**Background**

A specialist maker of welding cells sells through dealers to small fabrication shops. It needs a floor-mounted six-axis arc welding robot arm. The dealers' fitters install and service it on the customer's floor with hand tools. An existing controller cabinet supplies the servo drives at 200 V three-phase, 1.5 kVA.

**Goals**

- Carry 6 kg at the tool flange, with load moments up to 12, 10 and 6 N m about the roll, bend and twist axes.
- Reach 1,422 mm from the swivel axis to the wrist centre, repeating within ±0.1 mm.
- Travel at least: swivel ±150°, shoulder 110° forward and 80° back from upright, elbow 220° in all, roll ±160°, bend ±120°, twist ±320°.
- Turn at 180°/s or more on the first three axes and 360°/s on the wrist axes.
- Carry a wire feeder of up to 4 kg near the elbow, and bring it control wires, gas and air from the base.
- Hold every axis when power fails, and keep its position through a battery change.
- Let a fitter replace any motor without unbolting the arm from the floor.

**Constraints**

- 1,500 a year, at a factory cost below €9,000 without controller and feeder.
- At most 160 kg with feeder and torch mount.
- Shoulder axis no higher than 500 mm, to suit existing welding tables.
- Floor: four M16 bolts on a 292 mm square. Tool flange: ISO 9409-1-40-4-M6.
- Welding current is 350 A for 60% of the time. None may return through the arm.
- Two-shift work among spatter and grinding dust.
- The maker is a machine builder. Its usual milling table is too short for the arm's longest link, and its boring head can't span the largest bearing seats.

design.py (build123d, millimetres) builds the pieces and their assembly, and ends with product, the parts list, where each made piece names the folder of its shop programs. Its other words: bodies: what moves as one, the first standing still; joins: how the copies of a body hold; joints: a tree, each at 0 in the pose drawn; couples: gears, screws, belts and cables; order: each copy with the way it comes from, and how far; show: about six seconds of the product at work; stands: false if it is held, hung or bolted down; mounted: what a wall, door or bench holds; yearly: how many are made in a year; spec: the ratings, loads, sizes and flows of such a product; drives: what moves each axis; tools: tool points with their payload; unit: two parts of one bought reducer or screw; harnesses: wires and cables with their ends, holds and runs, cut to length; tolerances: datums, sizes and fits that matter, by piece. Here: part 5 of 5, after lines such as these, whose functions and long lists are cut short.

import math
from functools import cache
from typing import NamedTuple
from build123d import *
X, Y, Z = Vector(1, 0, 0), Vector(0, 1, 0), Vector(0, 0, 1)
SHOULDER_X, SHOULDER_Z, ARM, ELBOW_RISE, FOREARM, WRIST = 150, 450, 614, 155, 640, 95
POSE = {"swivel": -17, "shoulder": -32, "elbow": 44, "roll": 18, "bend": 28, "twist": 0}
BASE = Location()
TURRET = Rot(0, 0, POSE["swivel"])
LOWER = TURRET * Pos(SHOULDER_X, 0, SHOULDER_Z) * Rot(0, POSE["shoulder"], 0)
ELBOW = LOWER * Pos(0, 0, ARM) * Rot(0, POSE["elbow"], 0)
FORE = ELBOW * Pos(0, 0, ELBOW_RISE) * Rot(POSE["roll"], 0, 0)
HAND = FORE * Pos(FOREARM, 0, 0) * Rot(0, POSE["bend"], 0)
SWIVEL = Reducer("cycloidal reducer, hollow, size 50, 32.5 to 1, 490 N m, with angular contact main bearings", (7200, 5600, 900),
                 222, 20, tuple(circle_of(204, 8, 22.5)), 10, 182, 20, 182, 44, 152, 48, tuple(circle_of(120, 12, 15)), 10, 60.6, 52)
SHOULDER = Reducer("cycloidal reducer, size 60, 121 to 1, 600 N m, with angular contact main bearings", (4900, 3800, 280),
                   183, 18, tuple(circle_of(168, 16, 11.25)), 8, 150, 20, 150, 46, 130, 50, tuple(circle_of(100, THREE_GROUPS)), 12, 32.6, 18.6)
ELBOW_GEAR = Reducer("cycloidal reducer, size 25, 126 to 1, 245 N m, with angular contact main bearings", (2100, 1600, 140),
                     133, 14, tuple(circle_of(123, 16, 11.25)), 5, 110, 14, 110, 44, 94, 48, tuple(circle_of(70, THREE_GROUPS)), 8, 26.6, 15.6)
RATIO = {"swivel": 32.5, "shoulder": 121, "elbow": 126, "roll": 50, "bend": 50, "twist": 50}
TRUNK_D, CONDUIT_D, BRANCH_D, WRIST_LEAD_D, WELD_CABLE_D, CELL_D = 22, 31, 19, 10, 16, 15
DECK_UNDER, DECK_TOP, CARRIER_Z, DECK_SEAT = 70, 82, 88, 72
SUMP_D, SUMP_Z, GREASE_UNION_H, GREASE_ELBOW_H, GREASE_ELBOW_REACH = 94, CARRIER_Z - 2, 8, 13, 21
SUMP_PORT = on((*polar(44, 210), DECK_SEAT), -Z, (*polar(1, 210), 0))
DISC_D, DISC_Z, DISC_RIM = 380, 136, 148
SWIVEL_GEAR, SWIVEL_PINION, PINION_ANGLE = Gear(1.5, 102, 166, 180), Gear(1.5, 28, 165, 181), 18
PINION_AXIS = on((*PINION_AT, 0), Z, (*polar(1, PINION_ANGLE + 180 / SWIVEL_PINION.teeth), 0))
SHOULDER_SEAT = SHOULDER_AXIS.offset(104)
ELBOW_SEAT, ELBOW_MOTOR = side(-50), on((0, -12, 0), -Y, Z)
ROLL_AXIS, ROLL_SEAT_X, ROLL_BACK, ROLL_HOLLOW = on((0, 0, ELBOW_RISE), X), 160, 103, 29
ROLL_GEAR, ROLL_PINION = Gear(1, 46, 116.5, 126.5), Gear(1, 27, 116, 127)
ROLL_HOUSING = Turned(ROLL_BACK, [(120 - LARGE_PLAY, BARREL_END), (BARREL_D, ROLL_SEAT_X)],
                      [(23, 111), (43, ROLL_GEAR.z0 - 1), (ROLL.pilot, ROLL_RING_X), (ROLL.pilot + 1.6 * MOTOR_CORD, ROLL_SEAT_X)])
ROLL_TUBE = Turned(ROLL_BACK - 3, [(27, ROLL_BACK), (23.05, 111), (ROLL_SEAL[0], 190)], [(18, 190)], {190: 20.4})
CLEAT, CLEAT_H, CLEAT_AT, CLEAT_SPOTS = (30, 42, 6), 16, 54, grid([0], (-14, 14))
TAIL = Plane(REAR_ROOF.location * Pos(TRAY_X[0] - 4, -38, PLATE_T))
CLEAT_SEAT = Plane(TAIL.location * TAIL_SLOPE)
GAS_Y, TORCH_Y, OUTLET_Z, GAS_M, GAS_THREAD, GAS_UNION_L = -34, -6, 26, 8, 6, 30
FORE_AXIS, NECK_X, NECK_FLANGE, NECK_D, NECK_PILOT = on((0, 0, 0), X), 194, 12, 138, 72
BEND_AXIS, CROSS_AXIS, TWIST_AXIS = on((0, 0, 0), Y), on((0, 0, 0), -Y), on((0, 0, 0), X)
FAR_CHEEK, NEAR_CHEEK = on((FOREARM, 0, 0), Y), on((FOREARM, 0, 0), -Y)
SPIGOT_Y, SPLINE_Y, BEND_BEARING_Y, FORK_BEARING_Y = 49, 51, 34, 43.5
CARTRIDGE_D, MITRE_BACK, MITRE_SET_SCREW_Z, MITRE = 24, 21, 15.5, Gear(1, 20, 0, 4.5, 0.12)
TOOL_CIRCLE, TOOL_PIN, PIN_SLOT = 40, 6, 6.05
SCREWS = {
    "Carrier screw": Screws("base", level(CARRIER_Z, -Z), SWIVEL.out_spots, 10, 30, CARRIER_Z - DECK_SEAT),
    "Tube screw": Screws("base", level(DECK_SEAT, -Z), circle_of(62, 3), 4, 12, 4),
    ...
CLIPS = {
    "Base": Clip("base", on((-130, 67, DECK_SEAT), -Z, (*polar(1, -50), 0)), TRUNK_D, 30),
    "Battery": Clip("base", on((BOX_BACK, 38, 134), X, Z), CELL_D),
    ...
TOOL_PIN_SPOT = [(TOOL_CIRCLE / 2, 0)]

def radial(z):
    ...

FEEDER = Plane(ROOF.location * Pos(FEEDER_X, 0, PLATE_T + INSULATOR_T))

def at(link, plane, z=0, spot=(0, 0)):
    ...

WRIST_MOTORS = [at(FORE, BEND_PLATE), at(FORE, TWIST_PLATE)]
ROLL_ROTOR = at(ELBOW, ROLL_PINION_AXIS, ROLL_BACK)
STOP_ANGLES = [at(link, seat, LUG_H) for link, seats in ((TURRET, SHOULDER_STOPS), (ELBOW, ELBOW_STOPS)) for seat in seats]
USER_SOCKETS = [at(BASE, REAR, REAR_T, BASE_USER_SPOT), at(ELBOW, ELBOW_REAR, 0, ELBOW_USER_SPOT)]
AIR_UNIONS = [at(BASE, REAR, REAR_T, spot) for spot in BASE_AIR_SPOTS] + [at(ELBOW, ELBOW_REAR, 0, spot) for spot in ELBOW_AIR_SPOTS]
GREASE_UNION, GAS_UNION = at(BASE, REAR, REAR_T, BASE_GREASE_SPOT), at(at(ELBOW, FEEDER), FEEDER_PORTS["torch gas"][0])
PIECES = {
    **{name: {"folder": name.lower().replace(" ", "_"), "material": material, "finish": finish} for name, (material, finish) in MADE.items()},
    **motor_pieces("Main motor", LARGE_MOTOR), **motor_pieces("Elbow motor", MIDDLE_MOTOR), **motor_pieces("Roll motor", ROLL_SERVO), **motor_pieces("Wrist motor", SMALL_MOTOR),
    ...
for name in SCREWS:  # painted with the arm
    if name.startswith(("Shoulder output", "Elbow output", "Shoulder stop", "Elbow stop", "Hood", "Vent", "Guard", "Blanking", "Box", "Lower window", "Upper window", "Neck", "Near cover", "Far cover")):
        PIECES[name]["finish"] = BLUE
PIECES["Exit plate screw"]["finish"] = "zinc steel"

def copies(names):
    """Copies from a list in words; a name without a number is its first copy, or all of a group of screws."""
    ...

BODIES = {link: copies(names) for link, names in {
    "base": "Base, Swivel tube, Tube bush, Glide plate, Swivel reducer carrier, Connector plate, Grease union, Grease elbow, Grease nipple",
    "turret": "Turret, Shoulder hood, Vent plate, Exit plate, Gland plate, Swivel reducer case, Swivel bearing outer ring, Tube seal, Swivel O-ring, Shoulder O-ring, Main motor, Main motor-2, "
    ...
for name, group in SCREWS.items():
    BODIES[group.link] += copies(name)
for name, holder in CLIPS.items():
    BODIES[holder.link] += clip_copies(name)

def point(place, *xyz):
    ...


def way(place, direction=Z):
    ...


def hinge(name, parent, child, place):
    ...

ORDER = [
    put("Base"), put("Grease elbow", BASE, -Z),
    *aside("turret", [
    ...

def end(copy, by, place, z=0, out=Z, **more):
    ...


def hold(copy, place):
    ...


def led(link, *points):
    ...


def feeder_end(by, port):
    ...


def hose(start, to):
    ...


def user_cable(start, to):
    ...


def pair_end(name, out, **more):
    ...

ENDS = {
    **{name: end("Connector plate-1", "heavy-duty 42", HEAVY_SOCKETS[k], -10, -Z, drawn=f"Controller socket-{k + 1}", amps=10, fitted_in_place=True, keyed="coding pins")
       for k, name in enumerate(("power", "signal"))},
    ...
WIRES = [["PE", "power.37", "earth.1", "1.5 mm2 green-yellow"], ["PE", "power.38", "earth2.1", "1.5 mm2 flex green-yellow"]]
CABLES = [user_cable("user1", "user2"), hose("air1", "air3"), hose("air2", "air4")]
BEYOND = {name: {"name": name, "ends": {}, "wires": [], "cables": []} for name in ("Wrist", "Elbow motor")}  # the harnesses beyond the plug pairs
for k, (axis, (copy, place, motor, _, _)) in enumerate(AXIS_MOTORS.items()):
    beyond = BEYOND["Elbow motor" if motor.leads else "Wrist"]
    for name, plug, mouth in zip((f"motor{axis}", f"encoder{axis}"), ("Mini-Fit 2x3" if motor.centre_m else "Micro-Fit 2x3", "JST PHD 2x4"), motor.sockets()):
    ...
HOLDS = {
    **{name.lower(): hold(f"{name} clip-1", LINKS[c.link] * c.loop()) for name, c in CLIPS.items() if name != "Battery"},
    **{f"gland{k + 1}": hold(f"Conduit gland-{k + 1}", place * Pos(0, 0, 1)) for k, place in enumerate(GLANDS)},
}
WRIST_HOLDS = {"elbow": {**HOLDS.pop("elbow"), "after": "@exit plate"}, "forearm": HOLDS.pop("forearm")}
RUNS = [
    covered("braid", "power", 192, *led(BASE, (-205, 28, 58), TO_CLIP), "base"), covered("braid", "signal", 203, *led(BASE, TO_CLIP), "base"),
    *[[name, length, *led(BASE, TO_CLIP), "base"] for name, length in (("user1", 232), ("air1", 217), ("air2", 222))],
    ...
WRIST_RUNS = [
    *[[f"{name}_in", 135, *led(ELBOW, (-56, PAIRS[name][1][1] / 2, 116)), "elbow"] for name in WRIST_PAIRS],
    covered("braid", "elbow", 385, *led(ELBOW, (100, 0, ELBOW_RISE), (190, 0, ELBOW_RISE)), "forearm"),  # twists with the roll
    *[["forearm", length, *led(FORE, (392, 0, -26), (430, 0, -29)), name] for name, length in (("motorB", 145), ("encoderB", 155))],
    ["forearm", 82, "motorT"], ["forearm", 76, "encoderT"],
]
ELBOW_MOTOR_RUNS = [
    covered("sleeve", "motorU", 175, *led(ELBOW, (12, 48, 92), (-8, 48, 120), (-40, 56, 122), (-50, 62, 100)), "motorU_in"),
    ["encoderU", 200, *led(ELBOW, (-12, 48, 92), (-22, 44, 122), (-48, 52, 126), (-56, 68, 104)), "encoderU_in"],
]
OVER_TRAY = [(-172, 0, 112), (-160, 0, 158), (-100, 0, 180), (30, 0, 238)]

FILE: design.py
HARNESSES = [
    {"name": "Arm", "after": "@exit plate", "ends": ENDS, "holds": HOLDS, "runs": RUNS, "wires": WIRES, "cables": CABLES},
    {**BEYOND["Wrist"], "after": "Bearing retainer-1", "holds": WRIST_HOLDS, "runs": WRIST_RUNS},  # plugged before its motors are seated
    {**BEYOND["Elbow motor"], "after": "Plug collar-1", "runs": ELBOW_MOTOR_RUNS},
    {"name": "Swivel grease", "after": "@exit plate",
     "ends": {"nipple": end("Grease union-1", "fitting", GREASE_UNION, -14, -Z), "sump": end("Grease elbow-1", "fitting", at(at(BASE, SUMP_PORT), radial(GREASE_ELBOW_H)), GREASE_ELBOW_REACH)},
     "runs": [["sump", 245, *led(BASE, (-110, -58, 54), (-180, -72, 34)), "nipple"]], "cables": [{"kind": "black PA12 grease hose", "d": 6, "from": "nipple", "to": "sump"}]},
    {"name": "User socket", "after": "User socket-2", "ends": {"socket": end("User socket-2", "lead", USER_SOCKETS[1], -9, -Z), "plug": pair_end("user2", -X, fitted_in_place=True)},
     "runs": [["socket", 88, "plug"]], "cables": [user_cable("socket", "plug")]},
    {"name": "Battery", "after": "Battery-1", "ends": {"cell": end("Battery-1", "lead", CLIPS["Battery"].loop(), 25), "board": {"board": "Battery board-1", "ref": "J1"}},
     "runs": [["cell", 55, *led(BASE, (-232, -10, 150)), "board"]],
     "wires": [["BAT1", "cell.1", "board.1", "AWG26 red", 0.001], ["0BT", "cell.2", "board.2", "AWG26 black", 0.001]]},
    {"name": "Feeder control", "ends": {"arm": end("User socket-2", "M12 12", USER_SOCKETS[1], 15), "feeder": feeder_end("lead", "lead")},
     "runs": [["arm", 440, *led(ELBOW * Pos(-12, -2, 0), *OVER_TRAY), "feeder"]],
     "cables": [{"kind": "black feeder control cable", "d": 8, "from": "arm", "to": "feeder", "amps": 1.5}]},
    *[{"name": f"Feeder {medium}", "ends": {"arm": end(f"Air union-{k + 3}", "fitting", AIR_UNIONS[k + 2], 16), "feeder": feeder_end("fitting", medium)},
       "runs": [["arm", 465, *led(ELBOW * Pos(0, 20 * k + 18, 0), *OVER_TRAY), "feeder"]], "cables": [hose("arm", "feeder")]} for k, medium in enumerate(("gas", "air"))],
    {"name": "Welding current", "holds": {"cleat": hold("Cleat half-2", at(ELBOW, CLEAT_SEAT, CLEAT_H) * Rot(0, 90, 0))},
     "ends": {"source": {"by": "open", "body": "elbow housing", "at": point(at(ELBOW, CLEAT_SEAT), -45, 0, CLEAT_H), "out": way(ELBOW, CLEAT_SEAT.x_dir)}, "feeder": feeder_end("lead", "current")},
     "runs": [["source", 45, "cleat", 325, *led(at(ELBOW, TAIL), (90, 2, 20)), "feeder"]],
     "cables": [{"kind": "black welding cable, 70 mm2", "d": WELD_CABLE_D, "from": "source", "to": "feeder", "amps": 270}]},
    {"name": "Torch gas", "ends": {"valve": feeder_end("fitting", "valve"), "torch": end("Gas union-1", "fitting", GAS_UNION, GAS_UNION_L)},  # from the gas valve to the adapter of the torch's socket
     "runs": [["valve", 204, *led(at(ELBOW, FEEDER), (150, -28, 80), (186, -32, 54)), "torch"]], "cables": [{**hose("valve", "torch"), "d": 8}]},
]


# ---------------------------------------------------------------- the whole

PRESSED = [("Roll tube", "Roll housing"), ("Tube seal", "Turret"), ("Roll seal", "Roll gear"), ("Flange cap", "Tool flange"),
           ("Bend seal", "Wrist body"), ("Bend shaft seal", "Bend cap"), ("Cross shaft seal", "Trunnion"), ("Plug collar", "Elbow housing"), ("Swivel stop buffer", "Swivel stop pin"),
           ("Large dowel", "Lower arm"), ("Small dowel", "Lower arm"), ("Small dowel-2", "Roll flange"),
           ("Swivel bearing inner ring", "Swivel reducer input"), ("Bend bearing outer ring", "Wrist body"), ("Fork bearing inner ring", "Trunnion"), ("Hub bearing inner ring", "Bend shaft"),
           *[(f"Shaft bearing outer ring-{k + 1}", seat) for k, seat in enumerate(("Bend cap", "Trunnion", "Trunnion", "Twist sleeve", "Twist sleeve"))]]


def held(*features):
    return {"features": [{"at": list(spot), "d": d, "size": size} for spot, d, size in features]}


product = {
    "name": "Six-axis arc welding robot arm, 6 kg, 1422 mm",
    "yearly": 1500,
    "pieces": PIECES,
    "bodies": BODIES,
    "joins": [[*copies(f"{a}, {b}"), "press"] for a, b in PRESSED]
             + [["Cable rod-1", "Feeder bracket-1", "weld"], ["Tray tail-1", "Cable tray-1", "weld"], ["Battery-1", "Battery clip-1", "clamp"]]
             + [[f"Stop buffer-{k + 1}", f"Stop angle-{k + 1}", "glue"] for k in range(len(STOP_ANGLES))],
    "joints": [
        hinge("swivel", "base", "turret", Pos(0, 0, DISC_Z)),
        hinge("shoulder", "turret", "lower arm", at(LOWER, BEND_AXIS)),
        hinge("elbow", "lower arm", "elbow housing", at(ELBOW, BEND_AXIS)),
        hinge("roll", "elbow housing", "forearm", at(FORE, FORE_AXIS, ROLL_SEAT_X)),
        hinge("bend", "forearm", "wrist", at(HAND, BEND_AXIS)),
        hinge("twist", "wrist", "flange", at(HAND, TWIST_AXIS, WRIST)),
        *[hinge(name, parent, name, place) for name, parent, place in (
            ("swivel input", "turret", Pos(0, 0, SWIVEL_GEAR.z0)), ("swivel rotor", "turret", at(TURRET, PINION_AXIS, SWIVEL_GEAR.z0)),
            ("shoulder rotor", "turret", at(LOWER, BEND_AXIS)), ("elbow rotor", "elbow housing", at(ELBOW, BEND_AXIS)),
            ("roll input", "elbow housing", at(ELBOW, ROLL_AXIS, ROLL_GEAR.z1)), ("roll rotor", "elbow housing", ROLL_ROTOR),
            ("bend input", "forearm", at(FORE, FAR_CHEEK, SPLINE_Y)), ("bend rotor", "forearm", WRIST_MOTORS[0]),
            ("twist input", "wrist", at(HAND, TWIST_AXIS, MITRE_BACK)), ("cross shaft", "wrist", at(HAND, CROSS_AXIS, MITRE_BACK)), ("twist rotor", "forearm", WRIST_MOTORS[1]))],
    ],
    "couples": [
        {"follows": "swivel input", "drive": "swivel", "ratio": -RATIO["swivel"], "between": copies("Swivel reducer input, Swivel reducer case"), "unit": True},
        {"follows": "swivel rotor", "drive": "swivel input", "ratio": -SWIVEL_GEAR.teeth / SWIVEL_PINION.teeth, "between": copies("Swivel pinion, Swivel gear")},
        {"follows": "shoulder rotor", "drive": "shoulder", "ratio": RATIO["shoulder"], "between": copies("Shoulder reducer input, Shoulder reducer output"), "unit": True},
        {"follows": "elbow rotor", "drive": "elbow", "ratio": -RATIO["elbow"], "between": copies("Elbow reducer input, Elbow reducer case"), "unit": True},
        {"follows": "roll input", "drive": "roll", "ratio": -RATIO["roll"], "between": copies("Roll reducer input, Roll reducer output"), "unit": True},
        {"follows": "roll rotor", "drive": "roll input", "ratio": -ROLL_GEAR.teeth / ROLL_PINION.teeth, "between": copies("Roll pinion, Roll gear")},
        {"follows": "bend input", "drive": "bend", "ratio": -RATIO["bend"], "between": copies("Bend wave generator, Bend flexspline"), "unit": True},
        {"follows": "bend rotor", "drive": "bend input", "between": copies("Small pulley, Large pulley"), "belt": "Bend belt-1"},
        {"follows": "twist input", "drive": "twist", "ratio": -RATIO["twist"], "between": copies("Twist reducer input, Twist reducer output"), "unit": True},
        {"follows": "cross shaft", "drive": "twist input", "ratio": -1, "between": copies("Mitre gear, Mitre gear-2")},
        # Bending the wrist also turns this rotor, degree for degree, to keep the flange still
        {"follows": "twist rotor", "drive": "cross shaft", "between": copies("Small pulley-2, Small pulley-3"), "belt": "Twist belt-1"},
    ],
    "drives": [
        {"joint": "swivel", "by": copies("Main motor, Main motor rotor"), "rated": 490, "peak": 900, "speed": 220, "brake": True},  # the controller's limit, which spares the turret's wall
        {"joint": "shoulder", "by": copies("Main motor-2, Main motor rotor-2"), "rated": 550, "peak": 1450, "speed": 200, "brake": True},
        {"joint": "elbow", "by": copies("Elbow motor, Elbow motor rotor"), "rated": 200, "peak": 600, "speed": 220, "brake": True},
        {"joint": "roll", "by": copies("Roll motor, Roll motor rotor"), "rated": 19, "peak": 57, "speed": 410, "brake": True},
        {"joint": "bend", "by": copies("Wrist motor, Wrist motor rotor"), "rated": 16, "peak": 34, "speed": 410, "brake": True},
        {"joint": "twist", "by": copies("Wrist motor-2, Wrist motor rotor-2"), "rated": 7, "peak": 18, "speed": 610, "brake": True, "with": "bend"},
    ],
    "tools": [{"on": "Tool flange-1", "at": point(HAND, WRIST, 0, 0), "payload_kg": 6}],
    "order": ORDER,
    "harnesses": HARNESSES,
    "show": [
        {"move": {"swivel": -25, "shoulder": 60, "elbow": -35, "roll": -18, "bend": 20}, "seconds": 1.5},
        {"move": {"swivel": 45, "roll": 25, "twist": 120}, "seconds": 2, "steady": True},
        {"move": {"shoulder": 40, "elbow": -60, "roll": -90, "bend": -70, "twist": -260}, "seconds": 1.3},
        {"move": dict.fromkeys(POSE, 0), "seconds": 1.4},
    ],
    "tolerances": {  # the reducers' seats are too wide for the boring head: they are circled with an end mill, and each is gauged
        "Base": held(((0, 0, CARRIER_Z + 1), SWIVEL.out_d, "H7")),
        "Turret": held(((0, 0, DISC_Z + 10), SWIVEL.pilot, "H7"), (SHOULDER_SEAT.offset(-10).origin, SHOULDER.pilot, "H7")),
        "Lower arm": held((SCREWS["Shoulder output screw"].plane.offset(-1).origin, SHOULDER.out_d, "H7")),
        "Elbow housing": held((ELBOW_SEAT.offset(-8).origin, ELBOW_GEAR.pilot, "H7")),
        "Roll housing": held(((0, 0, ROLL_BACK + 4), ROLL_HOUSING.inner[0][0], "H7")),
        "Roll tube": held(((0, 0, ROLL_BACK + 4), ROLL_TUBE.outer[1][0], "js7")),
        "Tool flange": held(((*TOOL_PIN_SPOT[0], WRIST - 3), TOOL_PIN, "H7")),
    },
    "stands": False,
    "mounted": ["Base-1"],
    "spec": {"grams": 136000, "volts": 200, "watts": 1500, "mates": [["Tool flange-1", "PCD 40"], ["Base-1", "holes 292"]]},
}
